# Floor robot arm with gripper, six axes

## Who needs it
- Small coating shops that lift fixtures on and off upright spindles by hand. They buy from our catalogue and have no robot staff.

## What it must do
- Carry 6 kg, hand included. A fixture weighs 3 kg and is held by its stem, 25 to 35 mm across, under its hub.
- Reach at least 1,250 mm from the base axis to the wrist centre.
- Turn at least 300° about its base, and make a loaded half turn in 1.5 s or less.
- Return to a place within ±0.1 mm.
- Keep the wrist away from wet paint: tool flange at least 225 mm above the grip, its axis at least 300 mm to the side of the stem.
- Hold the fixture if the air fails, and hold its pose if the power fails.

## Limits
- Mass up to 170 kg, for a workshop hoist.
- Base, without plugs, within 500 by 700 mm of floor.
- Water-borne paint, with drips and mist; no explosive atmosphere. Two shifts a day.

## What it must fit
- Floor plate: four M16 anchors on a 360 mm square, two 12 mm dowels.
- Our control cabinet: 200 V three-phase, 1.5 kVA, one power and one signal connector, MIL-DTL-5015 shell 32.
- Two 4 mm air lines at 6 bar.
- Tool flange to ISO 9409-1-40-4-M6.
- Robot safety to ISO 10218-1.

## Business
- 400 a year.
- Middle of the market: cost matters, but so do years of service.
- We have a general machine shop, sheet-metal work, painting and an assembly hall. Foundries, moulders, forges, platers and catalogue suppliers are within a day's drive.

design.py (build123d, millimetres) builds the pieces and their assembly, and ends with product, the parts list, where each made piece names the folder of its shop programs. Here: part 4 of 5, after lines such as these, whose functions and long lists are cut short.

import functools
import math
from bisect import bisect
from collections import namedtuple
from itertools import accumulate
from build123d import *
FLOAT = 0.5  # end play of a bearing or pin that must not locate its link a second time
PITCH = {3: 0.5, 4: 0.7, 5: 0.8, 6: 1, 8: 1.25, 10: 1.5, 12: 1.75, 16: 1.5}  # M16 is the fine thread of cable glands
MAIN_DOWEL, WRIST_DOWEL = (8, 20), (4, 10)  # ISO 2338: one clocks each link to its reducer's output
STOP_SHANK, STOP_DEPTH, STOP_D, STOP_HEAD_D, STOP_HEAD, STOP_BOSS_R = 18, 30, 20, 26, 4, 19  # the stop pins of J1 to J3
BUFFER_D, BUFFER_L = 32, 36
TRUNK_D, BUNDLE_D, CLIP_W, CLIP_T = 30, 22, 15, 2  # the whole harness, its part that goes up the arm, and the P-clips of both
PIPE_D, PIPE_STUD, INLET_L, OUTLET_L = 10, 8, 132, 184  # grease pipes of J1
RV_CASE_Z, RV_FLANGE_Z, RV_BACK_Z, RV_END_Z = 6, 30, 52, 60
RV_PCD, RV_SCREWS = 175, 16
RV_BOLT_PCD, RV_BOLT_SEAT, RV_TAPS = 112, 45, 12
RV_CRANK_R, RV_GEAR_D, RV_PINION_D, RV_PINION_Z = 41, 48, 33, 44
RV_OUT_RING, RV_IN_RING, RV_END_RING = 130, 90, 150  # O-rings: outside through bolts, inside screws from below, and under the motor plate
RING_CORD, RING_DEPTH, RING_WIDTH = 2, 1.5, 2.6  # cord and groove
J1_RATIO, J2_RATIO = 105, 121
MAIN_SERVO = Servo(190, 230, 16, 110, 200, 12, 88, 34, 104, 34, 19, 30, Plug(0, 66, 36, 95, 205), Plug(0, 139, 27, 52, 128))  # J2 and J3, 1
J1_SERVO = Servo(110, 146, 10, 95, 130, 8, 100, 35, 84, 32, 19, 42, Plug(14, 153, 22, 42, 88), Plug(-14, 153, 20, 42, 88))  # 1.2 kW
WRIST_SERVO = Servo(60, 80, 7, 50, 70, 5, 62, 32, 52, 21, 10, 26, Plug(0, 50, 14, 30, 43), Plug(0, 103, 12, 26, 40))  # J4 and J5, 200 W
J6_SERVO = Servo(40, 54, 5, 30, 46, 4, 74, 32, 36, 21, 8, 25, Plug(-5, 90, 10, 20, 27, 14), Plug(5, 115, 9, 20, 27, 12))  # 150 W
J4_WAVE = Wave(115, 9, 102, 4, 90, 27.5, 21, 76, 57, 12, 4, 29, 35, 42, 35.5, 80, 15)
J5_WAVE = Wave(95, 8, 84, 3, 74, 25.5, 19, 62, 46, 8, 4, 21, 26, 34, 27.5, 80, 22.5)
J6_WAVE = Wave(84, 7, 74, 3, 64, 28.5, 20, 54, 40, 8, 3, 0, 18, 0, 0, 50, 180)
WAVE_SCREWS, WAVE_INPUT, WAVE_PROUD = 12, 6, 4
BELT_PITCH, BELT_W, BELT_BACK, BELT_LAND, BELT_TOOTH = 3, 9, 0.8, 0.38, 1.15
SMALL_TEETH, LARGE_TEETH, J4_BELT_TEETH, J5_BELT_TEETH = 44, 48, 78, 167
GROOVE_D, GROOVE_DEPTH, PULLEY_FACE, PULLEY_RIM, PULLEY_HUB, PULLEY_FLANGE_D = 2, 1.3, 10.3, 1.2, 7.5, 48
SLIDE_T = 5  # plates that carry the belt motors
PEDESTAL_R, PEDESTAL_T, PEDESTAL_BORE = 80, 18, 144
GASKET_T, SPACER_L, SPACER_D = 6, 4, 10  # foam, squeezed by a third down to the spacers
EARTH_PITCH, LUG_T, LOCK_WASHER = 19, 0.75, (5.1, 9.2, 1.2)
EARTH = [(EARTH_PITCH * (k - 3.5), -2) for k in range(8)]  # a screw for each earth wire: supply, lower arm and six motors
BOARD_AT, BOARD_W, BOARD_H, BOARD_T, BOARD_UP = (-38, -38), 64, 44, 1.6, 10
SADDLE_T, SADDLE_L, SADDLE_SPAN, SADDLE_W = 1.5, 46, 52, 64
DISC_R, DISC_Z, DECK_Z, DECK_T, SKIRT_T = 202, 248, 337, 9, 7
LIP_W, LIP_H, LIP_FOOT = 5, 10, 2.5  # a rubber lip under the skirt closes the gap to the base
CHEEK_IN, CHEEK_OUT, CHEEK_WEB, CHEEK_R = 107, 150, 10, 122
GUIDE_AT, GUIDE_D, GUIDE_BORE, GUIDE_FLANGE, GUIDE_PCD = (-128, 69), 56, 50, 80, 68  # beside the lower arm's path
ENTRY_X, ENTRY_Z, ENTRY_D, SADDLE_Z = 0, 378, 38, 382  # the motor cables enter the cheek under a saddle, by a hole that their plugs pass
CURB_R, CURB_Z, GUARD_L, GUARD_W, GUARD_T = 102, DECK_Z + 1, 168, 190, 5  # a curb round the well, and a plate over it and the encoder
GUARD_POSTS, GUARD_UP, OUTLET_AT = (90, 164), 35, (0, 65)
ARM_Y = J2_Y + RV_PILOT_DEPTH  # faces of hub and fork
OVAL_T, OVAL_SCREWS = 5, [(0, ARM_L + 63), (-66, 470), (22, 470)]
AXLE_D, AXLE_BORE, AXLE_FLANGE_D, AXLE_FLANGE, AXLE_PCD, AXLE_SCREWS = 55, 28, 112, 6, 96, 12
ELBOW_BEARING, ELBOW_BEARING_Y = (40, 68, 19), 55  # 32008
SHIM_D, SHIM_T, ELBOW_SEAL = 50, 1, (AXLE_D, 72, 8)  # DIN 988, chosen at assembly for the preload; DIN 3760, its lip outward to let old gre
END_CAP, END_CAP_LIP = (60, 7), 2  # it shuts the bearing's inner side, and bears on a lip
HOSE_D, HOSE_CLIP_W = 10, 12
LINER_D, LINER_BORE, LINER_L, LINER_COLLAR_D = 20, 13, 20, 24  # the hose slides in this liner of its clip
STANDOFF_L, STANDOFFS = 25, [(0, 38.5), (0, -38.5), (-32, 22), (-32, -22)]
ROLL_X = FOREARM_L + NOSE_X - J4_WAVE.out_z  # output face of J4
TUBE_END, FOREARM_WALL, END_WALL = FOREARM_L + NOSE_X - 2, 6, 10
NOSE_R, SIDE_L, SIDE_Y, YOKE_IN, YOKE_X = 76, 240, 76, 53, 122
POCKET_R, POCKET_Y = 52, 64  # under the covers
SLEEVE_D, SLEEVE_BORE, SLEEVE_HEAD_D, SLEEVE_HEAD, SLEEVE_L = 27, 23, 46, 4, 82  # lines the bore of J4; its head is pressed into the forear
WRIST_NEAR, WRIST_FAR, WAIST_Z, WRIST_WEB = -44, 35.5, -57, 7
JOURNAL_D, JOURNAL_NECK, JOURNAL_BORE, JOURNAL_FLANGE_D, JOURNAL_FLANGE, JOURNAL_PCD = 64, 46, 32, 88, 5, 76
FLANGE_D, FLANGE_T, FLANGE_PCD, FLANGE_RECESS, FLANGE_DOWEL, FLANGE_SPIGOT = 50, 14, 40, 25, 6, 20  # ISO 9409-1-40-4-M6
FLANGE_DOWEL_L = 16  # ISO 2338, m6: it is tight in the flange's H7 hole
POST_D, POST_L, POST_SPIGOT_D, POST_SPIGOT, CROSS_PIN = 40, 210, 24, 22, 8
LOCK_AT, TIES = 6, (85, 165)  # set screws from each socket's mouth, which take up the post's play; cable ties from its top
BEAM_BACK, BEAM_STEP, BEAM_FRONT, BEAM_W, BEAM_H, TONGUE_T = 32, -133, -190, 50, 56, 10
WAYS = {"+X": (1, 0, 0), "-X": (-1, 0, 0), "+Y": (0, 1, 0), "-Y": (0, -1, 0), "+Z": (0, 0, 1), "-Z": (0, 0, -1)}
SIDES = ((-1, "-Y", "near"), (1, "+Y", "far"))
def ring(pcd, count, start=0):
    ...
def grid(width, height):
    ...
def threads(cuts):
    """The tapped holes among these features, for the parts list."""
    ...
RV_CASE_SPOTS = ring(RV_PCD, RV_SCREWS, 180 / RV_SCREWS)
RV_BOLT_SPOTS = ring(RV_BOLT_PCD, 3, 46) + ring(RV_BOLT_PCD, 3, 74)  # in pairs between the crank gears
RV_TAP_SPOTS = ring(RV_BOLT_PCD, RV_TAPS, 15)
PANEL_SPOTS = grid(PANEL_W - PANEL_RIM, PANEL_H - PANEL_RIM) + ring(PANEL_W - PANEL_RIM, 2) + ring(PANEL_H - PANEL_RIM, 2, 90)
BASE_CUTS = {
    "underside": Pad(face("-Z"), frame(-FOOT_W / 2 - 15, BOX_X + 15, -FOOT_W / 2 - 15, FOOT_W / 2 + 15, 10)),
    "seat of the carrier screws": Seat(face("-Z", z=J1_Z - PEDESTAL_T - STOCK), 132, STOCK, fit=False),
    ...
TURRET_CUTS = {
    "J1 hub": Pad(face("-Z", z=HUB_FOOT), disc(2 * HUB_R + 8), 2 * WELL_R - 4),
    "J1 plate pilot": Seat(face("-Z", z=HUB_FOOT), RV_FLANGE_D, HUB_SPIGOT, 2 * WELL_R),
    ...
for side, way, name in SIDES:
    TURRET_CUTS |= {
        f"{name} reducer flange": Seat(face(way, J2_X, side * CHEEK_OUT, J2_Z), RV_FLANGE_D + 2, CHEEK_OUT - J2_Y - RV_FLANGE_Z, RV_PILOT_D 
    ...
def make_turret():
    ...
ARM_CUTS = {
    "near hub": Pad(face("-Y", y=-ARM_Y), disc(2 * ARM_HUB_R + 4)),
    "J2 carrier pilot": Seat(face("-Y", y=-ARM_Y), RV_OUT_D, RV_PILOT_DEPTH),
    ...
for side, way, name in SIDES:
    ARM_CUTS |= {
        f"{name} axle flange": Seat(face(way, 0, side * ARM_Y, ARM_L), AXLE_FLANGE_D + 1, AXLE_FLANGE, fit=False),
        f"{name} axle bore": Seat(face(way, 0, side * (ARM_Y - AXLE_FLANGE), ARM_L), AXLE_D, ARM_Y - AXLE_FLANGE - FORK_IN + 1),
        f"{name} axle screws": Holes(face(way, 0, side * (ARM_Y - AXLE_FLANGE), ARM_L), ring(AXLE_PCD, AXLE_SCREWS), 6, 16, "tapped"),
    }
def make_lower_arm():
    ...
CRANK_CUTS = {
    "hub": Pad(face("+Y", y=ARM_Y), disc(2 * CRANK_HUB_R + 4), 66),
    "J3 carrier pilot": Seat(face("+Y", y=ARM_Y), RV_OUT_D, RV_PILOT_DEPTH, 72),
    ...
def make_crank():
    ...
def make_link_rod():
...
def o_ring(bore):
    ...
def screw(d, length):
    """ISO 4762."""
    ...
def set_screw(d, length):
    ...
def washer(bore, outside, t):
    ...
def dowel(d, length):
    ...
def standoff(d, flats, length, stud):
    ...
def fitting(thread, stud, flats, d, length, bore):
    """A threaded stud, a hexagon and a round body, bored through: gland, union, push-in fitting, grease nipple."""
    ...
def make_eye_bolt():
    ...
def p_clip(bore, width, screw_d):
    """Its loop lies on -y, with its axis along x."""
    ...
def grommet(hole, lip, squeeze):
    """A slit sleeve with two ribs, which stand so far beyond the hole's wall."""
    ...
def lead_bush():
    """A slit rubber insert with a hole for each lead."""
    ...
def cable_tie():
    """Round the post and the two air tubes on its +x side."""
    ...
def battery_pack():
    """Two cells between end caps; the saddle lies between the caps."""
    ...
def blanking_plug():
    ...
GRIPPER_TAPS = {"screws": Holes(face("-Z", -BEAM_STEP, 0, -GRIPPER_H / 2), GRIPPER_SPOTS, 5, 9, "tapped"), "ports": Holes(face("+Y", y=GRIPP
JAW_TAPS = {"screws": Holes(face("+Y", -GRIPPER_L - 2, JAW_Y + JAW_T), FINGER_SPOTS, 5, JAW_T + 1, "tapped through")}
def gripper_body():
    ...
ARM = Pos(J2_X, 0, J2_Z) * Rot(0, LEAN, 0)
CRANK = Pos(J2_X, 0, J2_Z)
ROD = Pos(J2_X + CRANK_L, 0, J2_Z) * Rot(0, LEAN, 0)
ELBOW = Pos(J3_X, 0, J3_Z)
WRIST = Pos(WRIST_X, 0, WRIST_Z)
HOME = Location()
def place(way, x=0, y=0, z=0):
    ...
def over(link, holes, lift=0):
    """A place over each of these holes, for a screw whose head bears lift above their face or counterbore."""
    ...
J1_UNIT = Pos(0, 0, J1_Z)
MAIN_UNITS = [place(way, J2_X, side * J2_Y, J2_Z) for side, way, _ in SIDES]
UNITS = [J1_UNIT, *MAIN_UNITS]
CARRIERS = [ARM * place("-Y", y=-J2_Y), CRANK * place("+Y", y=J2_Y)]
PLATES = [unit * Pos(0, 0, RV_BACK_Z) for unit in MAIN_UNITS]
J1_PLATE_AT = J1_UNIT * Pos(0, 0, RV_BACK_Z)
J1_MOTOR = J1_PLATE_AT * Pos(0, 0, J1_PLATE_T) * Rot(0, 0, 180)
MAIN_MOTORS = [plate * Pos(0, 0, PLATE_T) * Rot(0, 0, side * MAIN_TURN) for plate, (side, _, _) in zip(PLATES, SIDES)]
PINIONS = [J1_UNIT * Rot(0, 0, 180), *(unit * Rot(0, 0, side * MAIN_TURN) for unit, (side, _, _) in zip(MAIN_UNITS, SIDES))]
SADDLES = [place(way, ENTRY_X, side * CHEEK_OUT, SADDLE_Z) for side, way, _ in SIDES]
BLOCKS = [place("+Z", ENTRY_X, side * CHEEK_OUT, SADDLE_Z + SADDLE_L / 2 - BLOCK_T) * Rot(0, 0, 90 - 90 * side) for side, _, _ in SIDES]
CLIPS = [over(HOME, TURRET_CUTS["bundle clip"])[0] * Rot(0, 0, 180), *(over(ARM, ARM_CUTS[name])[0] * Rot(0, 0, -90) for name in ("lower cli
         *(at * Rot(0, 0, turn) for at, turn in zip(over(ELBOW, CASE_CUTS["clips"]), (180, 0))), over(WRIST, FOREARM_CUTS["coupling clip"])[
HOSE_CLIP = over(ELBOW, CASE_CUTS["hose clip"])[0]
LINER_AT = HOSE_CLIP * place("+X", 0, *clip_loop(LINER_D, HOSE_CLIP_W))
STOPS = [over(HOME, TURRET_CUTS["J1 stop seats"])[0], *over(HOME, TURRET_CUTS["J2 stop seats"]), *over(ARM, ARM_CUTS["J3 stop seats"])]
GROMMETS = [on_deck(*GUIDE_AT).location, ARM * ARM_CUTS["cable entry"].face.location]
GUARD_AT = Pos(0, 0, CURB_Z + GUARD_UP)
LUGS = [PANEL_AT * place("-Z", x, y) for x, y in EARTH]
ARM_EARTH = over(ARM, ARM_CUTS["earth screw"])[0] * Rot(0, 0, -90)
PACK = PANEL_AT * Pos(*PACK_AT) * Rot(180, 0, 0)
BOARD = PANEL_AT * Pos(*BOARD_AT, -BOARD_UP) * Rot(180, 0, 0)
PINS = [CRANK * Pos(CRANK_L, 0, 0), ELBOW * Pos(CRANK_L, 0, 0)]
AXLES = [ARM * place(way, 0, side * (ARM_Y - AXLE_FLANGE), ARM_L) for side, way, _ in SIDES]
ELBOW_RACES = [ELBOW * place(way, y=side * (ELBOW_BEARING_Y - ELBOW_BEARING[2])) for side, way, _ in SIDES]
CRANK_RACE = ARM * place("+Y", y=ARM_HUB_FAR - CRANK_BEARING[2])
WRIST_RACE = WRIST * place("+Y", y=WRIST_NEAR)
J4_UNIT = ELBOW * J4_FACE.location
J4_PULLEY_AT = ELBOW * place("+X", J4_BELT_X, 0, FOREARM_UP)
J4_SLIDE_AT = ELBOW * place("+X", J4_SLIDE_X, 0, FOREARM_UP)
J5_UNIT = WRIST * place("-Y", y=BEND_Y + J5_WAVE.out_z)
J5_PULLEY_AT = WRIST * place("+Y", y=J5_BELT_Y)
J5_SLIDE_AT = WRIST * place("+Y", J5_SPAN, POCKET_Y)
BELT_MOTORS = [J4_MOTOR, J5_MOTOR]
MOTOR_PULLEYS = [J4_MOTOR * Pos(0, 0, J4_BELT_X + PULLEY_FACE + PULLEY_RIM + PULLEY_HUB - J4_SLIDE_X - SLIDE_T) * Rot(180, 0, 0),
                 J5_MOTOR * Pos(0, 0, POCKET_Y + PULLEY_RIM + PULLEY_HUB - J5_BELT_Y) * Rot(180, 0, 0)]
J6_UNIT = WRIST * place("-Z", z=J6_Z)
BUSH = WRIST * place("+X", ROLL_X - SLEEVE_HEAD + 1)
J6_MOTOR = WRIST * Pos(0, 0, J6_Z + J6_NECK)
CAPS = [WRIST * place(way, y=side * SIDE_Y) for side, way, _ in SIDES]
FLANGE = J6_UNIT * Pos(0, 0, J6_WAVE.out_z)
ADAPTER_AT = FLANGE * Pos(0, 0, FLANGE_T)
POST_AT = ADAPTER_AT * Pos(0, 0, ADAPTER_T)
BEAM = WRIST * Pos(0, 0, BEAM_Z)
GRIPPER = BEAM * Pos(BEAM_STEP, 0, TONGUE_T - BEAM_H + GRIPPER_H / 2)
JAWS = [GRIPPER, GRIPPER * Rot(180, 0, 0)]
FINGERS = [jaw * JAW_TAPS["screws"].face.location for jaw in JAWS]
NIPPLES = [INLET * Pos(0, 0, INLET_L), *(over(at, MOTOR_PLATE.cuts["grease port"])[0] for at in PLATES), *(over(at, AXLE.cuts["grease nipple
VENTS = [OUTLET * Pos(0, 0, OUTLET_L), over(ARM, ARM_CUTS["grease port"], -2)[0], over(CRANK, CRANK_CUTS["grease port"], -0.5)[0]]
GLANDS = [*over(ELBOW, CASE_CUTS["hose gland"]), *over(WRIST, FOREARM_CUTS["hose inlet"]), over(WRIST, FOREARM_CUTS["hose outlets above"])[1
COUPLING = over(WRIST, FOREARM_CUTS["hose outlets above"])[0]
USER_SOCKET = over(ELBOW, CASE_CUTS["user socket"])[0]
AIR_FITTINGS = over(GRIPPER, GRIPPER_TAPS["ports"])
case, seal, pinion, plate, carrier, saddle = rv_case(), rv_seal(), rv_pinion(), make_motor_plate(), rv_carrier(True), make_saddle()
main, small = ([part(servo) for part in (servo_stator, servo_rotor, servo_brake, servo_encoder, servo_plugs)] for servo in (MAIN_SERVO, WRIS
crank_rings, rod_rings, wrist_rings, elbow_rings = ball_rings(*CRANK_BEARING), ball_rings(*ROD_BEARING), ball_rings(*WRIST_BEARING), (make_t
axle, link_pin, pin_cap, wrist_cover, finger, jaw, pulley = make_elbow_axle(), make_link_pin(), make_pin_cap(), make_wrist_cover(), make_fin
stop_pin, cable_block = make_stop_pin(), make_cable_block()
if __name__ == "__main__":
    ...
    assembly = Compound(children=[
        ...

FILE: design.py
        *[at * Pos(0, 0, LUG_T + LOCK_WASHER[2]) * screw(5, 8) for at in LUGS],  # Earth screw

        ARM_EARTH * Pos(0, 0, LUG_T + LOCK_WASHER[2]) * screw(5, 10),  # Arm earth screw-1
        *[BOARD * Pos(x, y, -BOARD_UP) * standoff(3, 5.5, BOARD_UP, 6) for x, y in BOARD_SPOTS],  # Board post
        BOARD * make_battery_board(),  # Battery board-1
        *[BOARD * Pos(x, y, BOARD_T) * screw(3, 6) for x, y in BOARD_SPOTS],  # Board screw
        PACK * battery_pack(),  # Battery pack-1
        *[at * saddle for at in (PACK, *SADDLES)],  # Saddle
        *[at * cable_block for at in BLOCKS],  # Cable block
        *[at * Pos(x, y, SADDLE_T) * screw(5, 8) for at in (PACK, *SADDLES) for x, y in ring(SADDLE_SPAN, 2)],  # Saddle screw
        J1_UNIT * case,  # J1 reducer case-1
        J1_UNIT * seal,  # J1 reducer seal-1
        J1_UNIT * rv_carrier(False),  # J1 reducer carrier-1
        PINIONS[0] * pinion,  # J1 input gear-1
        *[J1_UNIT * place("-Z", x, y, -PEDESTAL_T) * screw(10, 35) for x, y in RV_TAP_SPOTS],  # J1 carrier screw
        J1_PLATE_AT * make_j1_motor_plate(),  # J1 motor plate-1
        *[J1_UNIT * place("-Z", x, y, RV_FLANGE_Z) * screw(8, 80) for x, y in RV_CASE_SPOTS],  # J1 case screw
        J1_MOTOR * servo_stator(J1_SERVO),  # J1 motor stator-1
        J1_MOTOR * servo_rotor(J1_SERVO),  # J1 motor rotor-1
        J1_MOTOR * servo_brake(J1_SERVO),  # J1 motor brake-1
        J1_MOTOR * servo_encoder(J1_SERVO),  # J1 motor encoder-1
        J1_MOTOR * servo_plugs(J1_SERVO),  # J1 motor plugs-1
        *[at * screw(8, 20) for at in over(J1_PLATE_AT, J1_PLATE.cuts["motor screws"], J1_SERVO.flange)],  # J1 motor screw
        HOME * make_turret(),  # Turret-1
        HOME * turret_lip(),  # Turret lip-1
        Pos(*GUIDE_AT, DISC_Z) * make_guide_tube(),  # Guide tube-1
        *[at * grommet(GUIDE_BORE, 5, 1.5) for at in GROMMETS],  # Grommet
        *[at * standoff(6, 10, GUARD_UP, 10) for at in over(HOME, TURRET_CUTS["guard posts"])],  # Guard post
        GUARD_AT * make_j1_guard(),  # J1 guard-1
        *[GUARD_AT * Pos(x, y, GUARD_T) * screw(6, 16) for x, y in grid(*GUARD_POSTS)],  # Guard screw
        *[TURRET_CUTS[f"{name} cable entry"].face.location * place("-Z", z=-CHEEK_WEB) * grommet(ENTRY_D, 2.5, 0.6) for _, _, name in SIDES],  # Cheek grommet
        *[at * screw(5, 16) for at in over(HOME, TURRET_CUTS["guide screws"], 6)],  # Guide screw
        *[at * Rot(0, 0, 110) * make_eye_bolt() for at in over(HOME, TURRET_CUTS["eye bolts"])],  # Eye bolt
        *[at * case for at in MAIN_UNITS],  # Main reducer case
        *[at * seal for at in MAIN_UNITS],  # Main reducer seal
        *[at * carrier for at in CARRIERS],  # Main reducer carrier
        *[at * pinion for at in PINIONS[1:]],  # Main input gear
        *[at * Pos(x, y, RV_BOLT_SEAT) * screw(12, 65) for at in CARRIERS for x, y in RV_BOLT_SPOTS],  # Carrier bolt
        J1_UNIT * Pos(0, 0, 0.5) * o_ring(RV_IN_RING),  # J1 carrier O-ring-1
        *[at * Pos(0, 0, 0.5) * o_ring(RV_OUT_RING) for at in MAIN_UNITS],  # Carrier O-ring
        J1_MOTOR * Pos(0, 0, -RING_DEPTH / 2) * o_ring(J1_SERVO.pilot),  # J1 motor O-ring-1
        *[at * Pos(0, 0, -RING_DEPTH / 2) * o_ring(MAIN_SERVO.pilot) for at in MAIN_MOTORS],  # Main motor O-ring
        *[at * Pos(0, 0, RV_END_Z - 0.5) * o_ring(RV_END_RING) for at in UNITS],  # Case O-ring
        *[at * key_shape(MAIN_SERVO.shaft_d / 2 - 3.5, SHAFT_END + 3) for at in PINIONS],  # Key
        *[at * place("-Z", z=RV_PINION_Z) * screw(6, 20) for at in PINIONS],  # Input gear screw
        *[at * plate for at in PLATES],  # Motor plate
        *[spot * screw(8, 60) for at in PLATES for spot in over(at, MOTOR_PLATE.cuts["reducer screws"])],  # Case screw
        *[at * fitting(6, 5.5, 7, 6.5, 10, 2) for at in NIPPLES],  # Grease nipple
        *[at * set_screw(6, 6) for at in VENTS],  # Vent plug
        *[at * main[0] for at in MAIN_MOTORS],  # Main motor stator
        *[at * main[1] for at in MAIN_MOTORS],  # Main motor rotor
        *[at * main[2] for at in MAIN_MOTORS],  # Main motor brake
        *[at * main[3] for at in MAIN_MOTORS],  # Main motor encoder
        *[at * main[4] for at in MAIN_MOTORS],  # Main motor plugs
        *[spot * screw(12, 35) for at in PLATES for spot in over(at, MOTOR_PLATE.cuts["motor screws"], MAIN_SERVO.flange)],  # Main motor screw
        ARM * make_lower_arm(),  # Lower arm-1
        CRANK_RACE * crank_rings[0],  # Crank bearing inner ring-1
        CRANK_RACE * crank_rings[1],  # Crank bearing outer ring-1
        CRANK * make_crank(),  # Crank-1
        ROD * make_link_rod(),  # Link rod-1
        *[at * place("-Y", y=RACE_Y) * rod_rings[0] for at in PINS],  # Rod bearing inner ring
        *[at * place("-Y", y=RACE_Y) * rod_rings[1] for at in PINS],  # Rod bearing outer ring
        *[at * place("-Y", y=-RACE_Y) * circlip() for at in PINS],  # Circlip
        *[at * place("+Y") * link_pin for at in PINS],  # Link pin
        *[at * place("-Y") * pin_cap for at in PINS],  # Pin cap
        *[at * place("-Y", y=-CAP_SEAT) * screw(8, 35) for at in PINS],  # Pin screw
        *[at * axle for at in AXLES],  # Elbow axle
        *[at * elbow_rings[0] for at in ELBOW_RACES],  # Elbow bearing cone
        *[at * elbow_rings[1] for at in ELBOW_RACES],  # Elbow bearing cup
        ARM * place("-Y", y=-ARM_Y) * make_arm_cover(),  # Arm cover-1
        *[at * screw(4, 12) for at in over(ARM, ARM_CUTS["cover screws"], OVAL_T)],  # Arm cover screw
        *[spot * screw(6, 20) for at in AXLES for spot in over(at, AXLE.cuts["screws"])],  # Axle screw
        *[at * Pos(0, 0, AXLE_SHOULDER - SHIM_T) * washer(ELBOW_BEARING[0], SHIM_D, SHIM_T) for at in AXLES],  # Elbow shim
        *[at * place("-Z", z=ELBOW_BEARING[2] + SHIM_T + ELBOW_SEAL[2]) * shaft_seal(*ELBOW_SEAL) for at in ELBOW_RACES],  # Elbow seal
        *[at * Pos(0, 0, -FLOAT - END_CAP[1]) * end_cap(*END_CAP) for at in ELBOW_RACES],  # Elbow end cap
        ELBOW * make_elbow_housing(),  # Elbow housing-1
        ELBOW * hood_seal(),  # Elbow cover seal-1
        ELBOW * make_elbow_cover(),  # Elbow cover-1
        *[at * screw(5, 30) for at in over(ELBOW, HOOD_CUTS["screws"])],  # Elbow cover screw
        *[at * fitting(16, 8, 19, 18, 22, 10) for at in GLANDS],  # Hose gland
        USER_SOCKET * fitting(16, 8, 19, 14, 14, 8),  # User socket-1
        COUPLING * fitting(16, 8, 19, 26, 62, 11),  # Hose coupling-1
        HOSE_CLIP * p_clip(LINER_D, HOSE_CLIP_W, 5),  # Hose clip-1
        LINER_AT * make_hose_liner(),  # Hose liner-1
        *[at * screw(5, 8) for at in over(ELBOW, CASE_CUTS["hose clip"], 2)],  # Clip screw
        J4_UNIT * wave_housing(J4_WAVE),  # J4 reducer housing-1
        J4_UNIT * wave_output(J4_WAVE),  # J4 reducer output-1
        J4_UNIT * wave_input(J4_WAVE),  # J4 reducer input-1
        *[at * screw(4, 16) for at in over(ELBOW, CASE_CUTS["J4 unit screws"], J4_WAVE.flange)],  # J4 housing screw
        *[at * standoff(5, 8, STANDOFF_L, 8) for at in over(J4_UNIT, wave_holes(J4_WAVE)[0]["posts"])],  # Slide post
        J4_PULLEY_AT * make_j4_pulley(),  # J4 pulley-1
        *[at * screw(3, 16) for at in over(J4_PULLEY_AT, J4_PULLEY.cuts["screws"])],  # J4 pulley screw
        J4_PULLEY_AT * Pos(0, 0, (PULLEY_FACE - BELT_W) / 2) * belt(J4_BELT_TEETH),  # J4 belt-1
        J4_SLIDE_AT * make_j4_motor_slide(),  # J4 motor slide-1
        J5_SLIDE_AT * make_j5_motor_slide(),  # J5 motor slide-1
        *[at * Pos(x, y, SLIDE_T) * screw(5, 12) for at, spots in ((J4_SLIDE_AT, STANDOFFS), (J5_SLIDE_AT, grid(*SLIDE_GRID))) for x, y in spots],  # Slide screw
        *[at * small[0] for at in BELT_MOTORS],  # Wrist motor stator
        *[at * small[1] for at in BELT_MOTORS],  # Wrist motor rotor
        *[at * small[2] for at in BELT_MOTORS],  # Wrist motor brake
        *[at * small[3] for at in BELT_MOTORS],  # Wrist motor encoder
        *[at * small[4] for at in BELT_MOTORS],  # Wrist motor plugs
        *[at * Pos(x, y, WRIST_SERVO.flange) * screw(5, 12) for at in BELT_MOTORS for x, y in ring(WRIST_SERVO.pcd, 4, 45)],  # Wrist motor screw
        *[at * pulley for at in MOTOR_PULLEYS],  # Motor pulley
        *[over(at, PULLEY_SCREW["set screw"], -1.5)[0] * set_screw(5, 8) for at in MOTOR_PULLEYS],  # Pulley set screw
        WRIST * make_forearm(),  # Forearm-1
        *[WRIST * place("-X", ROLL_X - END_WALL) * Pos(x, y) * screw(4, 16) for x, y in ring(J4_WAVE.out_pcd, J4_WAVE.out_n)],  # J4 output screw
        WRIST * place("+X", ROLL_X - SLEEVE_HEAD) * make_cable_sleeve(),  # Cable sleeve-1
        BUSH * lead_bush(),  # Lead bush-1
        WRIST * place("-X", YOKE_X) * blanking_plug(),  # Blanking plug-1
        J5_UNIT * wave_housing(J5_WAVE),  # J5 reducer housing-1
        J5_UNIT * wave_output(J5_WAVE),  # J5 reducer output-1
        J5_UNIT * wave_input(J5_WAVE),  # J5 reducer input-1
        *[at * screw(3, 14) for at in over(WRIST, FOREARM_CUTS["J5 unit screws"], J5_WAVE.flange)],  # J5 housing screw
        J5_PULLEY_AT * make_j5_pulley(),  # J5 pulley-1
        *[at * screw(3, 10) for at in over(J5_PULLEY_AT, J5_PULLEY.cuts["screws"])],  # J5 pulley screw
        J5_PULLEY_AT * Pos(0, 0, (PULLEY_FACE - BELT_W) / 2) * belt(J5_BELT_TEETH),  # J5 belt-1
        WRIST * place("-Y", y=-POCKET_Y) * make_wrist_journal(),  # Wrist journal-1
        *[at * screw(5, 16) for at in over(WRIST, FOREARM_CUTS["journal screws"], JOURNAL_FLANGE)],  # Journal screw
        *[at * wrist_cover for at in CAPS],  # Wrist cover
        *[spot * screw(4, 25) for at in CAPS for spot in over(at, CAP_CUTS["screws"])],  # Wrist cover screw
        WRIST * make_wrist_body(),  # Wrist body-1
        WRIST_RACE * wrist_rings[0],  # Wrist bearing inner ring-1
        WRIST_RACE * wrist_rings[1],  # Wrist bearing outer ring-1
        *[at * screw(4, 14) for at in over(J5_UNIT, wave_holes(J5_WAVE)[1]["screws"], WRIST_WEB)],  # J5 output screw
        J6_UNIT * wave_housing(J6_WAVE),  # J6 reducer housing-1
        J6_UNIT * wave_output(J6_WAVE),  # J6 reducer output-1
        J6_UNIT * wave_input(J6_WAVE),  # J6 reducer input-1
        *[at * screw(3, 14) for at in over(WRIST, WRIST_CUTS["J6 unit screws"], J6_WAVE.flange)],  # J6 housing screw
        J6_MOTOR * servo_stator(J6_SERVO),  # J6 motor stator-1
        J6_MOTOR * servo_rotor(J6_SERVO),  # J6 motor rotor-1
        J6_MOTOR * servo_brake(J6_SERVO),  # J6 motor brake-1
        J6_MOTOR * servo_encoder(J6_SERVO),  # J6 motor encoder-1
        J6_MOTOR * servo_plugs(J6_SERVO),  # J6 motor plugs-1
        *[at * screw(4, 12) for at in over(J6_UNIT, wave_holes(J6_WAVE)[0]["motor"], J6_SERVO.flange)],  # J6 motor screw
        over(J6_UNIT, HUB_SCREW, -0.5)[0] * set_screw(3, 8),  # Hub set screw-1
        FLANGE * make_tool_flange(),  # Tool flange-1
        *[at * screw(3, 12) for at in over(FLANGE, TOOL_FLANGE.cuts["output screws"])],  # Flange screw
        ADAPTER_AT * Pos(FLANGE_PCD / 2, 0, -FLANGE_DOWEL_L / 2) * dowel(FLANGE_DOWEL, FLANGE_DOWEL_L),  # Flange dowel-1
        ADAPTER_AT * make_tool_adapter(),  # Tool adapter-1
        *[at * screw(6, 20) for at in over(ADAPTER_AT, ADAPTER.cuts["flange screws"])],  # Adapter screw
        POST_AT * make_tool_post(),  # Tool post-1
        *[POST_AT * Pos(0, 0, z) * cable_tie() for z in TIES],  # Cable tie
        *[at * Pos(0, 0, 17 - holes.depth) * set_screw(6, 16) for link, holes in ((ADAPTER_AT, ADAPTER.cuts["set screw"]), (BEAM, BEAM_CUTS["set screw"])) for at in over(link, holes)],  # Post set screw
        *[BEAM * place("+Y", 0, -BEAM_W / 2, z) * dowel(CROSS_PIN, BEAM_W) for z in (POST_L + POST_SPIGOT / 2, -POST_SPIGOT / 2)],  # Cross pin
        BEAM * make_tool_beam(),  # Tool beam-1
        GRIPPER * gripper_body(),  # Gripper body-1
        *[at * jaw for at in JAWS],  # Gripper jaw
        *[at * screw(5, 12) for at in over(BEAM, BEAM_CUTS["gripper screws"])],  # Gripper screw
        *[at * fitting(5, 4, 9, 9, 16, 3) for at in AIR_FITTINGS],  # Air fitting
        *[at * finger for at in FINGERS],  # Finger
        *[spot * screw(5, 16) for at in FINGERS for spot in over(at, FINGER_CUTS["screws"])],  # Finger screw
    ])

    CREAM, GREY, BLUE = "#e4e2d2 paint", "#8b928c paint", "#5a63b4 paint"
    A356, AL6061, C45, DC01 = "aluminium A356", "aluminium 6061-T6", "steel C45", "steel DC01"  # the castings are heat-treated to T6 before machining, a step that is left out
    RV105, RV121 = (f"cycloidal reducer, two-stage, 190 mm, {ratio} to 1, 412 N m, with main bearings, lip seal and input gear" for ratio in (J1_RATIO, J2_RATIO))
    GRIPPER_NAME = "parallel gripper with double-piston air cylinder, bore 25, stroke 32, 6 bar, 100 N, grip kept by a spring when the air fails"
    TAPER_NAME = "taper roller bearing 32008, 40 x 68 x 19"

    def made(name, material, finish, cuts=None):
        return {name: {"folder": name.lower().replace(" ", "_"), "material": material, "finish": finish, **({"threads": threads(cuts)} if cuts and threads(cuts) else {})}}

    def bought(name, unit, material, finish, grams, tapped=()):
        return {name: {"bought": unit, "material": material, "finish": finish, "grams": grams, **({"threads": list(tapped)} if tapped else {})}}

    def thread(male, d, start, end):
        return {"male": male, "d": d, "pitch": PITCH[d], "from": (0, 0, start), "to": (0, 0, end)}

    def motor(name, servo, rating, grams, plugs):
        seal = "shaft oil seal, " if servo.shaft_d > 12 else ""  # these motors close a reducer's grease room
        unit = f"AC servo motor 200 V {rating}, with {seal}24 V spring brake, 17-bit absolute encoder and plugs"
        shaft = [thread(False, 6, -servo.shaft, 16 - servo.shaft)] if servo.shaft_d > 12 else []
        return (bought(f"{name} motor stator", unit, "aluminium", "black paint", round(0.56 * grams)) | bought(f"{name} motor rotor", unit, "steel", "bright steel", round(0.2 * grams), shaft)
                | bought(f"{name} motor brake", unit, "steel", "black paint", round(0.17 * grams)) | bought(f"{name} motor encoder", unit, "aluminium", "black paint", round(0.04 * grams))
                | bought(f"{name} motor plugs", unit, "aluminium", "#3b3a24 paint", plugs))

    def wave_unit(name, wave, size, grams):
        unit = f"strain wave reducer, {size}, {wave.ratio} to 1, crossed roller output with pilot, sealed and greased for life"
        return {k: v for part, g, holes in zip(("housing", "output", "input"), grams, wave_holes(wave)) for k, v in bought(f"{name} reducer {part}", unit, "alloy steel", "grey steel", g, threads(holes)).items()}

    def bearing(name, unit, rings, grams):
        return bought(f"{name} bearing {rings[0]}", unit, "bearing steel", "bright steel", round(0.45 * grams)) | bought(f"{name} bearing {rings[1]}", unit, "bearing steel", "bright steel", round(0.55 * grams))

    SCREWS = {  # grade 12.9, set with thread locker
        "M3x6": ["Board screw"], "M3x10": ["J5 pulley screw"], "M3x12": ["Flange screw"], "M3x14": ["J5 housing screw", "J6 housing screw"], "M3x16": ["J4 pulley screw"],
        "M4x8": ["Socket screw"], "M4x12": ["J6 motor screw", "Arm cover screw"], "M4x14": ["J5 output screw"], "M4x16": ["J4 housing screw", "J4 output screw"], "M4x25": ["Wrist cover screw"],
        "M5x8": ["Saddle screw", "Clip screw", "Earth screw"], "M5x10": ["Arm earth screw"], "M5x20": ["Connector plate screw"], "M5x12": ["Slide screw", "Wrist motor screw", "Gripper screw"], "M5x30": ["Elbow cover screw"],
        "M5x16": ["Guide screw", "Journal screw", "Finger screw"], "M6x20": ["Input gear screw", "Axle screw", "Adapter screw"],
        "M6x12": ["Clamp screw"], "M6x16": ["Guard screw"], "M8x20": ["J1 motor screw"], "M8x35": ["Pin screw"], "M8x60": ["Case screw"], "M8x80": ["J1 case screw"], "M10x35": ["J1 carrier screw"],
        "M12x35": ["Main motor screw"], "M12x65": ["Carrier bolt"]}
    FINISHES = {"Arm cover screw": CREAM, "Axle screw": CREAM, "Wrist cover screw": CREAM, "Main motor screw": "zinc steel"}
    RINGS = ("inner ring", "outer ring")
    PIECES = {
        **made("Base", A356, GREY, BASE_CUTS), **made("Turret", A356, CREAM, TURRET_CUTS), **made("Lower arm", A356, CREAM, ARM_CUTS),
        **made("Crank", A356, CREAM, CRANK_CUTS), **made("Link rod", A356, CREAM), **made("Elbow housing", A356, CREAM, CASE_CUTS),
        **made("Elbow cover", A356, BLUE), **made("Forearm", A356, CREAM, FOREARM_CUTS), **made("Wrist cover", A356, CREAM), **made("Wrist body", A356, CREAM, WRIST_CUTS),
        **made("Motor plate", AL6061, "#3a3f46 paint", MOTOR_PLATE.cuts), **made("J1 motor plate", AL6061, "aluminium", J1_PLATE.cuts),
        **made("Guide tube", "acetal (POM)", "white plastic"), **made("Cable sleeve", "acetal (POM)", "white plastic"), **made("Hose liner", "acetal (POM)", "black plastic"),
        **made("Elbow axle", C45, CREAM, AXLE.cuts), **made("Stop pin", C45, "zinc steel", STOP_PIN.cuts), **made("Link pin", C45, CREAM, LINK_PIN.cuts), **made("Pin cap", C45, CREAM), **made("Wrist journal", C45, "blackened steel"),
        **made("J4 pulley", AL6061, "aluminium"), **made("J5 pulley", AL6061, "aluminium"),
        **made("Tool flange", C45, "blackened steel", TOOL_FLANGE.cuts), **made("Tool adapter", AL6061, "#8a7a5e anodised aluminium", ADAPTER.cuts), **made("Tool post", AL6061, "aluminium"),
        **made("Tool beam", AL6061, "aluminium", BEAM_CUTS), **made("Finger", AL6061, "#55533f anodised aluminium"),
        **made("J1 guard", "mild steel S235", CREAM), **made("Cable block", "rubber NBR", "black rubber"),
        **made("Connector plate", "mild steel S235", "zinc steel", PANEL.cuts), **made("Gasket", "foam", "black foam"), **made("Saddle", DC01, "zinc steel"),
        **made("Arm cover", "aluminium 5052-H32", CREAM), **made("J4 motor slide", "mild steel S235", "zinc steel", J4_SLIDE.cuts),
        **made("J5 motor slide", "mild steel S235", "zinc steel", J5_SLIDE.cuts), **made("Battery board", "FR4", "green plastic"),
        **bought("J1 reducer case", RV105, "alloy steel", "blackened steel", 3400), **bought("J1 reducer carrier", RV105, "alloy steel", "grey steel", 5700, threads(RV_TAPPED)),
        **bought("J1 reducer seal", RV105, "rubber FKM", "#6b3a2a rubber", 25), **bought("J1 input gear", RV105, "case-hardened steel", "bright steel", 110),
        **bought("Main reducer case", RV121, "alloy steel", "blackened steel", 3400), **bought("Main reducer carrier", RV121, "alloy steel", "grey steel", 5500),
        **bought("Main reducer seal", RV121, "rubber FKM", "#6b3a2a rubber", 25), **bought("Main input gear", RV121, "case-hardened steel", "bright steel", 110),
        **motor("J1", J1_SERVO, "1.2 kW, 4 N m, 5 A", 5600, 70), **motor("Main", MAIN_SERVO, "1.3 kW, 4.3 N m, 6 A, flat frame, motor and plugs sealed to IP65", 9000, 260),
        **motor("Wrist", WRIST_SERVO, "200 W, 0.64 N m, 1.6 A", 1400, 8), **motor("J6", J6_SERVO, "150 W, 0.48 N m, 1.2 A", 800, 3),
        **wave_unit("J4", J4_WAVE, "hollow unit 25, 63 N m", (1428, 420, 200)), **wave_unit("J5", J5_WAVE, "hollow unit 20, 34 N m", (938, 276, 120)),
        **wave_unit("J6", J6_WAVE, "gearhead 17, 16 N m", (560, 200, 60)),
        **bearing("Crank", "deep groove ball bearing 6010-2RS, 50 x 80 x 16", RINGS, 260), **bearing("Rod", "double-row angular contact ball bearing 3205-2RS, 25 x 52 x 20.6", RINGS, 180),
        **bearing("Wrist", "deep groove ball bearing 6908-2RS, 40 x 62 x 12", RINGS, 110),
        **bought("Elbow bearing cone", TAPER_NAME, "bearing steel 100Cr6", "ground steel", 181), **bought("Elbow bearing cup", TAPER_NAME, "bearing steel 100Cr6", "ground steel", 89),
        **{f"{axis} belt": {"bought": f"timing belt round-tooth 3 mm, 9 wide, endless, {teeth * BELT_PITCH} long, {teeth} teeth", "material": "rubber", "finish": "black rubber", "grams": teeth * 0.06, "flexible": True}
           for axis, teeth in (("J4", J4_BELT_TEETH), ("J5", J5_BELT_TEETH))},
        **bought("Motor pulley", f"timing pulley HTD 3M, {SMALL_TEETH} teeth, 9 mm belt, bore 10", "aluminium 6061", "aluminium", 50, threads(PULLEY_SCREW)),
        **bought("Key", "parallel key DIN 6885 A 6 x 6 x 20", "steel C45", "bright steel", 5),
        "Circlip": {"bought": "internal circlip DIN 472 52 x 2", "material": "spring steel", "finish": "blackened steel", "grams": 8, "flexible": True},

        **bought("Eye bolt", "eye bolt DIN580 M12, 340 kg, steel C15E, zinc-plated", "forged steel C15E", "#a8783c steel", 163, [thread(True, 12, -20.5, 0)]),
        **bought("Grease nipple", "grease nipple DIN 71412 A M6", "steel", "zinc steel", 3, [thread(True, 6, -5.5, 0)]),
        **bought("Air union", "push-in bulkhead union M12 x 1, 4 mm tube", "brass", "nickel", 18, [thread(True, 12, -14, 0) | {"pitch": 1}]),
        **bought("Air fitting", "push-in fitting M5, 4 mm tube", "brass", "nickel", 4, [thread(True, 5, -4, 0)]),
        **bought("Hose gland", "cable gland M16 x 1.5, cable 4.5 to 10 mm, nylon", "PA6", "black plastic", 8, [thread(True, 16, -8, 0)]),
        **bought("Hose coupling", "quick coupling M16 for twin air hose", "aluminium", "black paint", 40, [thread(True, 16, -8, 0)]),
        **bought("Hose clip", f"cushioned P-clip {LINER_D} x {HOSE_CLIP_W}", "steel", "#4a2420 rubber", 11),
        **bought("Harness clamp", f"cushioned P-clip {TRUNK_D} x {CLIP_W}", "steel", "black rubber", 19), **bought("Bundle clip", f"cushioned P-clip {BUNDLE_D} x {CLIP_W}", "steel", "black rubber", 15),
        **bought("Lead coupling", "round in-line connector, plug and socket, keyed, 26 pins, 250 V 5 A", "PA6", "black plastic", 35),
        **bought("Lead bush", "slit multi-hole sealing insert for a 23 mm bore, 2 x 4 and 2 x 5 mm", "rubber NBR", "black rubber", 5),
        **bought("Buffer", f"polyurethane bush {STOP_D} x {BUFFER_D} x {BUFFER_L}, 90 Shore A", "TPU", "#e4e2d2 rubber", 21),
        **bought("Elbow end cap", f"rubber-covered sealing end cap {END_CAP[0]} x {END_CAP[1]}", "rubber NBR", "black rubber", 14),
        **bought("Elbow cover seal", "self-adhesive EPDM foam strip 4 x 4.5, cut to length", "foam", "#c9c8bc foam", 3),
        **bought("Turret lip", f"self-adhesive EPDM lip strip {LIP_W} x {LIP_H}, cut to length", "rubber", "black rubber", 40),
        **bought("Guard post", f"hexagon standoff M6 x {GUARD_UP}, male and female", "steel", "zinc steel", 23, [thread(True, 6, -10, 0), thread(False, 6, GUARD_UP, GUARD_UP - 12)]),
        **bought("Earth washer", "spring washer DIN 127 B 5", "spring steel", "zinc steel", 0.4),
        **{k: v for end, length in (("inlet", INLET_L), ("outlet", OUTLET_L)) for k, v in bought(
            f"Grease {end} pipe", f"grease nipple extension, M8 to M6, {length} long", "steel", "zinc steel", round(0.55 * length), [thread(True, 8, -PIPE_STUD, 0), thread(False, 6, length, length - 11)]).items()},
        **bought("Grommet", f"slit ribbed sleeve grommet for a {GUIDE_BORE} mm hole", "rubber NBR", "black rubber", 9),
        **bought("Cheek grommet", f"slit ribbed sleeve grommet for a {ENTRY_D} mm hole", "rubber NBR", "black rubber", 5),
        **bought("Spacer", f"aluminium round spacer M5 x {SPACER_L}, plain, outside {SPACER_D}", "aluminium", "aluminium", 0.6),
        **bought("Earth lug", "crimp ring terminal M5, angled 90 degrees, 0.5-1.5 mm2", "copper, tinned", "tin", 0.6),
        **bought("Arm earth lug", "crimp ring terminal M5, 0.5-1.5 mm2", "copper, tinned", "tin", 0.6),
        **bought("Elbow shim", "shim ring 40 x 50 x 1, steel, DIN 988", "steel", "bright steel", 5.5),
        **bought("Elbow seal", "rotary shaft seal 55 x 72 x 8, type A, nbr", "rubber NBR", "black rubber", 22),
        **bought("User socket", "circular connector M12 A, 17 pins, panel, front mount M16 x 1.5, 30 V, 1.5 A", "brass", "nickel", 16, [thread(True, 16, -8, 0)]),
        "Cable tie": {"bought": "cable tie 4.8 x 200, nylon, 220 N", "material": "PA6", "finish": "black plastic", "grams": 1.2, "flexible": True},
        **bought("Board post", "hexagon standoff M3 x 10, male and female", "brass", "nickel", 2, [thread(True, 3, -6, 0), thread(False, 3, BOARD_UP, 2)]),
        **bought("Slide post", "hexagon standoff M5 x 25, male and female", "steel", "zinc steel", 10, [thread(True, 5, -8, 0), thread(False, 5, STANDOFF_L, STANDOFF_L - 12)]),
        **bought("Power socket", "round flange socket, shell 32, 40 pins, 500 V 13 A, keyed", "aluminium", "#3b3a24 paint", 110),
        **bought("Signal socket", "round flange socket, shell 32, 48 pins, 250 V 5 A, keyed", "aluminium", "#3b3a24 paint", 110),
        **bought("Battery pack", "lithium encoder battery pack 3.6 V, two ER17505 cells with fuse, lead and plug", "plastic", "#2d55a0 plastic", 55),
        **bought("Blanking plug", "blind grommet for a 68 mm hole", "rubber NBR", "black rubber", 18),
        **bought("Gripper body", GRIPPER_NAME, "aluminium", "#b5ad8e anodised aluminium", 520, threads(GRIPPER_TAPS)), **bought("Gripper jaw", GRIPPER_NAME, "steel", "grey steel", 90, threads(JAW_TAPS)),
        **{f"{name} O-ring": {"bought": f"ORING {bore}x{RING_CORD}"} for name, bore in (("J1 carrier", RV_IN_RING), ("Carrier", RV_OUT_RING), ("Case", RV_END_RING), ("J1 motor", J1_SERVO.pilot), ("Main motor", MAIN_SERVO.pilot))},
        "Union nut": {"bought": "ISO4035 M12x1"}, "Pulley set screw": {"bought": "ISO4026 M5x8"}, "Hub set screw": {"bought": "ISO4026 M3x8"}, "Post set screw": {"bought": "ISO4026 M6x16"},
        "Vent plug": {"bought": "ISO4026 M6x6"},  # set with thread sealant; out while grease is pumped in
        "Main dowel": {"bought": "ISO2338 {}x{}".format(*MAIN_DOWEL)}, "Wrist dowel": {"bought": "ISO2338 {}x{}".format(*WRIST_DOWEL)},
        "Flange dowel": {"bought": f"ISO2338 {FLANGE_DOWEL}x{FLANGE_DOWEL_L}"}, "Cross pin": {"bought": f"ISO2338 {CROSS_PIN}x{BEAM_W}"},
        **{name: {"bought": f"ISO4762 {size}", **({"finish": FINISHES[name]} if name in FINISHES else {})} for size, names in SCREWS.items() for name in names},
    }

    # ------------------------------------------------------------ order of assembly; each step also says which body takes the copies
    BODIES = {"base": []}

    def copies(name, last=1, first=1):
        return [f"{name}-{k}" for k in range(first, last + 1)]

    def one(name, k=1):
        return copies(name, k, k)

    def put(way=None, travel=0, more=None, **bodies):
        for body, names in bodies.items():
            BODIES.setdefault(body.replace("_", " "), []).extend(names)
        return {"put": [name for names in bodies.values() for name in names], **({"from": WAYS.get(way, way), "travel": travel} if way else {}), **(more or {})}

    def bench(name, way, travel, *steps_aside, **more):
        """A group that is built aside, and put in."""
        return [{"group": name, "steps": list(steps_aside)}, {"put": [f"@{name}"], **({"from": WAYS.get(way, way), "travel": travel} if way else {}), **more}]

    def servo(name, k, body, rotor, way=None, travel=0):
        return put(way, travel, **{body: [f"{name} motor {part}-{k}" for part in ("stator", "brake", "encoder", "plugs")], rotor: one(f"{name} motor rotor", k)})

    def geared_motor(axis, name, k, way, back):
        """A motor with the input gear keyed and screwed to its shaft."""
        rotor, n = f"{axis}_rotor", int(axis[1])
        return bench(f"{axis} motor", way, 200, servo(name, k, "turret", rotor), put(along(PINIONS[n - 1], "x"), 10, **{rotor: one("Key", n)}),
                     put(back, 40, **{rotor: one(f"{name} input gear", k)}), put(back, 25, **{rotor: one("Input gear screw", n)}), put(back, 50, turret=one(f"{name} motor O-ring", k)))

    def along(at, axis="z"):
        return tuple(getattr(at, f"{axis}_axis").direction)

    def stop(k, link):
        """A stop pin with its buffer."""
        way = along(STOPS[k - 1])
        return bench(f"stop {k}", way, STOP_DEPTH + 5, put(**{link: one("Stop pin", k)}), put(tuple(-v for v in way), 70, **{link: one("Buffer", k)}))

    def clip(k, link, travel):
        """A clip of the bundle; the last two hold a coupling."""
        way, loop = along(CLIPS[k - 1]), {link: one("Bundle clip", k)}
        steps_in = bench(f"coupling {k - 4}", way, travel, put(**loop), put(along(CLIPS[k - 1], "x"), 45, **{link: one("Lead coupling", k - 4)})) if k > 4 else [put(way, travel, **loop)]
        return [*steps_in, put(way, travel, **{link: one("Clamp screw", k + 2)})]

    def main_drive(axis, k, link, way, back):
        """Reducer, motor plate and motor of the lower arm or of the crank, from outside the cheek."""
        return [*bench(f"{axis} reducer", way, 70, put(turret=one("Main reducer case", k) + one("Main reducer seal", k), **{link: one("Main reducer carrier", k)}),
                       put(back, 15, **{link: one("Main dowel", k + 1)}), put(back, 5, **{link: one("Carrier O-ring", k)}), put(way, 5, turret=one("Case O-ring", k + 1))),
                put(way, 80, **{link: copies("Carrier bolt", 6 * k, 6 * k - 5)}),
                *bench(f"{axis} motor plate", way, 30, put(turret=one("Motor plate", k)), put(along(NIPPLES[k]), 12, turret=one("Grease nipple", k + 1))),
                put(way, 80, turret=copies("Case screw", RV_SCREWS * k, RV_SCREWS * (k - 1) + 1)),
                *geared_motor(axis, "Main", k, way, back), put(way, 150, turret=copies("Main motor screw", 4 * k, 4 * k - 3)),
                put(back, 15, turret=one("Cheek grommet", k)), *bench(f"{axis} saddle", way, 25, put(turret=one("Saddle", k + 1)), put(back, 20, turret=one("Cable block", k))),
                put(way, 25, turret=copies("Saddle screw", 2 * k + 2, 2 * k + 1))]

    def elbow_axle(k, way, back):
        return [*bench(f"elbow axle {k}", way, 75, put(lower_arm=one("Elbow axle", k)), put(back, 25, lower_arm=one("Elbow shim", k)), put(way, 20, lower_arm=one("Grease nipple", k + 3))),
                put(way, 30, lower_arm=copies("Axle screw", AXLE_SCREWS * k, AXLE_SCREWS * (k - 1) + 1))]

    def rod_pin(k, link):
        return [put("+Y", 110, **{link: one("Link pin", k)}), put("-Y", 70, **{link: one("Pin cap", k)}), put("-Y", 50, **{link: one("Pin screw", k)})]

    def belt_motor(axis, k, link, way, back):
        """A motor on its slide, with its pulley."""
        rotor = f"{axis}_rotor"
        return [put(**{link: one(f"{axis} motor slide")}), servo("Wrist", k, link, rotor, way, 35), put(way, 120, **{link: copies("Wrist motor screw", 4 * k, 4 * k - 3)}),
                put(back, 30, **{rotor: one("Motor pulley", k)}), put(along(MOTOR_PULLEYS[k - 1], "x"), 15, **{rotor: one("Pulley set screw", k)})]

    def wave_step(axis, fixed, turning, fast, way=None, travel=0):
        return put(way, travel, **{fixed: one(f"{axis} reducer housing"), turning: one(f"{axis} reducer output"), fast: one(f"{axis} reducer input")})

    UP_ARM = along(ARM)
    ORDER = [
        put(base=one("Base")), put("+Y", 145, base=one("Grease inlet pipe")), put("+Y", 12, base=one("Grease nipple")),
        # the harness is laid in with its clamps before the turret is lowered; later both screws are reached through the connector mouth, with J1 turned to its end
        put("+Z", 240, base=one("Harness clamp")), put("+Z", 240, base=one("Clamp screw")),
        *bench("turret", "+Z", 150, put(turret=one("Turret")), put("-Z", 50, turret=one("Guide tube")), put("-Z", 25, turret=copies("Guide screw", 2)), put("+Z", 20, turret=one("Grommet")),
               *stop(1, "turret"), *stop(2, "turret"), *stop(3, "turret"), put("-Z", 20, turret=one("Harness clamp", 2)), put("-Z", 20, turret=one("Clamp screw", 2)), *clip(1, "turret", 20),
               put("-Z", 20, turret=one("J1 motor plate")),
               *bench("J1 reducer", "-Z", 30, put(turret=one("J1 reducer case") + one("J1 reducer seal"), base=one("J1 reducer carrier")),
                      put("-Z", 15, base=one("Main dowel")), put("-Z", 5, base=one("J1 carrier O-ring")), put("+Z", 5, turret=one("Case O-ring"))),
               put("-Z", 90, turret=copies("J1 case screw", RV_SCREWS)), put("-Z", 20, turret=one("Turret lip"))),
        put("-Z", 130, base=copies("J1 carrier screw", RV_TAPS)),
        *geared_motor("J1", "J1", 1, "+Z", "-Z"), put("+Z", 160, turret=copies("J1 motor screw", 4)),
        put("+Z", 150, turret=one("Grease outlet pipe")), put("+Z", 12, turret=one("Vent plug")),
        put("+Z", 15, turret=copies("Guard post", 4)), put("+Z", 20, turret=one("J1 guard")), put("+Z", 25, turret=copies("Guard screw", 4)),
        *bench("linkage", "+Z", 260, put(lower_arm=one("Lower arm")), put(along(VENTS[1]), 15, lower_arm=one("Vent plug", 2)),
               put("+Y", 15, lower_arm=one("Grommet", 2)), *clip(2, "lower_arm", 20), *clip(3, "lower_arm", 130), *stop(4, "lower_arm"), *stop(5, "lower_arm"),
               *bench("crank", "+Y", 180, put(crank=one("Crank")), put("+X", 15, crank=one("Vent plug", 3)),
                      put("-Y", 25, lower_arm=one("Crank bearing outer ring"), crank=one("Crank bearing inner ring"))),
               *bench("link rod", UP_ARM, 90, put(link_rod=one("Link rod")),
                      *[step for k, link in ((1, "crank"), (2, "elbow")) for step in (
                          put("-Y", 40, link_rod=one("Rod bearing outer ring", k), **{link: one("Rod bearing inner ring", k)}), put("-Y", 20, link_rod=one("Circlip", k)))]),
               *rod_pin(1, "crank")),
        *main_drive("J2", 1, "lower_arm", "-Y", "+Y"), *main_drive("J3", 2, "crank", "+Y", "-Y"),
        put("+Z", 30, turret=copies("Eye bolt", 2)),
        *bench("elbow housing", UP_ARM, 140, put(elbow=one("Elbow housing")),
               *[step for k, (_, way, _) in enumerate(SIDES, 1) for step in (
                   put(way, 45, elbow=one("Elbow end cap", k)), put(way, 35, elbow=one("Elbow bearing cup", k), lower_arm=one("Elbow bearing cone", k)), put(way, 15, elbow=one("Elbow seal", k)))]),
        *elbow_axle(1, "-Y", "+Y"), *elbow_axle(2, "+Y", "-Y"),
        put("-Y", 15, lower_arm=one("Arm earth lug")), put("-Y", 15, lower_arm=one("Earth washer", 9)), put("-Y", 20, lower_arm=one("Arm earth screw")),
        put("-Y", 10, lower_arm=one("Arm cover")), put("-Y", 20, lower_arm=copies("Arm cover screw", len(OVAL_SCREWS))),
        *rod_pin(2, "elbow"),
        *bench("J4 reducer", "-X", 60, wave_step("J4", "elbow", "forearm", "J4_input"), put("+X", 15, elbow=copies("Slide post", 4)),
               put("+X", 30, J4_input=one("J4 pulley")), put("+X", 30, J4_input=copies("J4 pulley screw", 6))),
        put("-X", 25, elbow=copies("J4 housing screw", WAVE_SCREWS)),
        *bench("J4 motor", None, 0, *belt_motor("J4", 1, "elbow", "+X", "-X"), path=[[24, 0, 0], [0, 0, 160]]),
        put(more={"in_place": "wound"}, elbow=one("J4 belt")), put("+X", 20, elbow=copies("Slide screw", 4)),
        *bench("forearm", "-X", 90, put(forearm=one("Forearm")), put("+X", 10, forearm=one("Wrist dowel")),
               *bench("cable sleeve", "+X", 30, put(forearm=one("Cable sleeve")), put("-X", 20, forearm=one("Lead bush")))),  # with the wrist's leads in it
        put("-X", 540, forearm=copies("J4 output screw", J4_WAVE.out_n)),
        put("-X", 20, forearm=one("Blanking plug")),
        put("-X", 140, wrist=one("Wrist body")), put("+Y", 50, wrist=one("Wrist dowel", 2)),
        wave_step("J5", "forearm", "wrist", "J5_input", "+Y", 50), put("+Y", 35, forearm=copies("J5 housing screw", WAVE_SCREWS)),
        put("-Y", 120, wrist=copies("J5 output screw", J5_WAVE.out_n)),
        put("-Y", 50, forearm=one("Wrist bearing inner ring"), wrist=one("Wrist bearing outer ring")), put("-Y", 50, forearm=one("Wrist journal")),
        put("-Y", 25, forearm=copies("Journal screw", 4)),
        put("+Y", 15, J5_input=one("J5 pulley")), put("+Y", 15, J5_input=copies("J5 pulley screw", 6)),
        *bench("J5 motor", "+Y", 135, *belt_motor("J5", 2, "forearm", "-Y", "+Y")),
        put(more={"in_place": "wound"}, forearm=one("J5 belt")), put("+Y", 20, forearm=copies("Slide screw", 8, 5)),
        # the J6 motor goes in with its leads plugged; their free ends go ahead of it, out through the journal
        *bench("J6 drive", "-Z", 190, wave_step("J6", "wrist", "flange", "J6_rotor"), servo("J6", 1, "wrist", "J6_rotor", "+Z", 30), put("+Z", 120, wrist=copies("J6 motor screw", 2)),
               put("+X", 30, J6_rotor=one("Hub set screw"))),
        put("-Z", 20, wrist=copies("J6 housing screw", WAVE_SCREWS)),
        *bench("tool flange", "-Z", 10, put(flange=one("Tool flange")), put("+Z", 10, flange=one("Wrist dowel", 3)), put("-Z", 15, flange=one("Flange dowel"))), put("-Z", 25, flange=copies("Flange screw", J6_WAVE.out_n)),
        put("-Y", 20, forearm=one("Hose gland", 2)), put("+Z", 20, forearm=one("Hose gland", 3) + one("Hose coupling"), elbow=one("Hose gland")), put("-Z", 20, forearm=one("Hose gland", 4)),
        *clip(4, "elbow", 120), *clip(5, "elbow", 120), *clip(6, "forearm", 30),
        # the couplings are plugged and the hoses drawn through here, and the wrist covers go on with liquid gasket
        *[step for k, (_, way, _) in enumerate(SIDES, 1) for step in (put(way, 25, forearm=one("Wrist cover", k)), put(way, 35, forearm=copies("Wrist cover screw", 6 * k, 6 * k - 5)))],
        put("+Z", 115, elbow=one("Elbow cover seal")), put("+Z", 115, elbow=one("Elbow cover")), put("+Z", 40, elbow=copies("Elbow cover screw", 4)),
        put("+Y", 15, elbow=one("User socket")), *bench("hose clip", "-Y", 10, put(elbow=one("Hose clip")), put("+X", 25, elbow=one("Hose liner"))), put("-Y", 15, elbow=one("Clip screw")),
        put("+X", 10, base=one("Gasket")), put("+X", 10, base=copies("Spacer", len(PANEL_SPOTS))),
        *bench("connector plate", "+X", 30, put(base=one("Connector plate")), put("+X", 25, base=one("Power socket") + one("Signal socket")), put("+X", 25, base=copies("Socket screw", 8)),
               put("+X", 20, base=copies("Air union", 2)), put("-X", 15, base=copies("Union nut", 2)),
               put("-X", 10, base=copies("Earth lug", len(EARTH))), put("-X", 15, base=copies("Earth washer", len(EARTH))), put("-X", 20, base=copies("Earth screw", len(EARTH))),
               put("-X", 12, base=copies("Board post", 4)), put("-X", 10, base=one("Battery board")),
               put("-X", 10, base=copies("Board screw", 4)), put("-X", 10, base=one("Battery pack")), put("-X", 25, base=one("Saddle")), put("-X", 25, base=copies("Saddle screw", 2))),
        put("+X", 25, base=copies("Connector plate screw", 8)),
        *bench("tool", "-Z", 30, put(flange=one("Tool beam")),
               put("+Z", 60, flange=one("Gripper body"), far_jaw=one("Gripper jaw"), near_jaw=one("Gripper jaw", 2)), put("-Z", 20, flange=copies("Gripper screw", 4)),
               put("+Y", 10, flange=copies("Air fitting", 2)),
               *[step for k, way, jaw_body in ((1, "+Y", "far_jaw"), (2, "-Y", "near_jaw")) for step in (put(way, 10, **{jaw_body: one("Finger", k)}), put(way, 25, **{jaw_body: copies("Finger screw", 2 * k, 2 * k - 1)}))],
               put("+Z", 30, flange=one("Tool post")), put("-Y", 55, flange=one("Cross pin", 2)), put("+X", 25, flange=one("Post set screw", 2)),
               put("+Z", 30, flange=one("Tool adapter")), put("-Y", 60, flange=one("Cross pin")), put("-X", 20, flange=one("Post set screw"))),
        *[put(more={"path": [[0, 0, -43], [2 * x, -2 * y, 0]]}, flange=one("Adapter screw", k)) for k, (x, y) in enumerate(ADAPTER.cuts["flange screws"].spots, 1)],  # in beside the post's neck
        put(more={"in_place": "tied"}, flange=copies("Cable tie", len(TIES))),
    ]

    # ------------------------------------------------------------ motion
    def hinge(name, on, moves, at, axis, travel=None):
        return {"name": name, "type": "hinge", "on": on, "moves": moves, "at": tuple(at.position), "axis": WAYS[axis], **({"range": travel} if travel else {})}

    def drive(joint, motor_name, k, rated, peak, speed, **more):
        return {"joint": joint, "by": [f"{motor_name} motor stator-{k}", f"{motor_name} motor rotor-{k}"], "rated": rated, "peak": peak, "speed": speed, "brake": True, **more}

    def reducer(follows, joint, ratio, fast, slow):
        return {"follows": follows, "drive": joint, "ratio": ratio, "between": [fast, slow], "unit": True}

    PRESSED = {
        "Turret": one("Grommet") + copies("Cheek grommet", 2) + copies("Stop pin", 3),
        "Lower arm": one("Grommet", 2) + copies("Stop pin", 5, 4), "Crank": one("Crank bearing inner ring") + one("Link pin") + one("Pin cap"),
        "Elbow housing": copies("Elbow seal", 2) + copies("Elbow end cap", 2) + one("Link pin", 2) + one("Pin cap", 2), "Forearm": one("Wrist dowel") + one("Cable sleeve"), "Cable sleeve": one("Lead bush"),
        "Wrist body": one("Wrist dowel", 2) + one("Wrist bearing outer ring"), "Tool flange": one("Wrist dowel", 3) + one("Flange dowel"), "Tool adapter": one("Cross pin"), "Tool beam": one("Cross pin", 2)}

    product = {
        "name": "Six-axis parallel-link robot with air gripper",
        "yearly": 400,
        "pieces": PIECES,
        "bodies": BODIES,
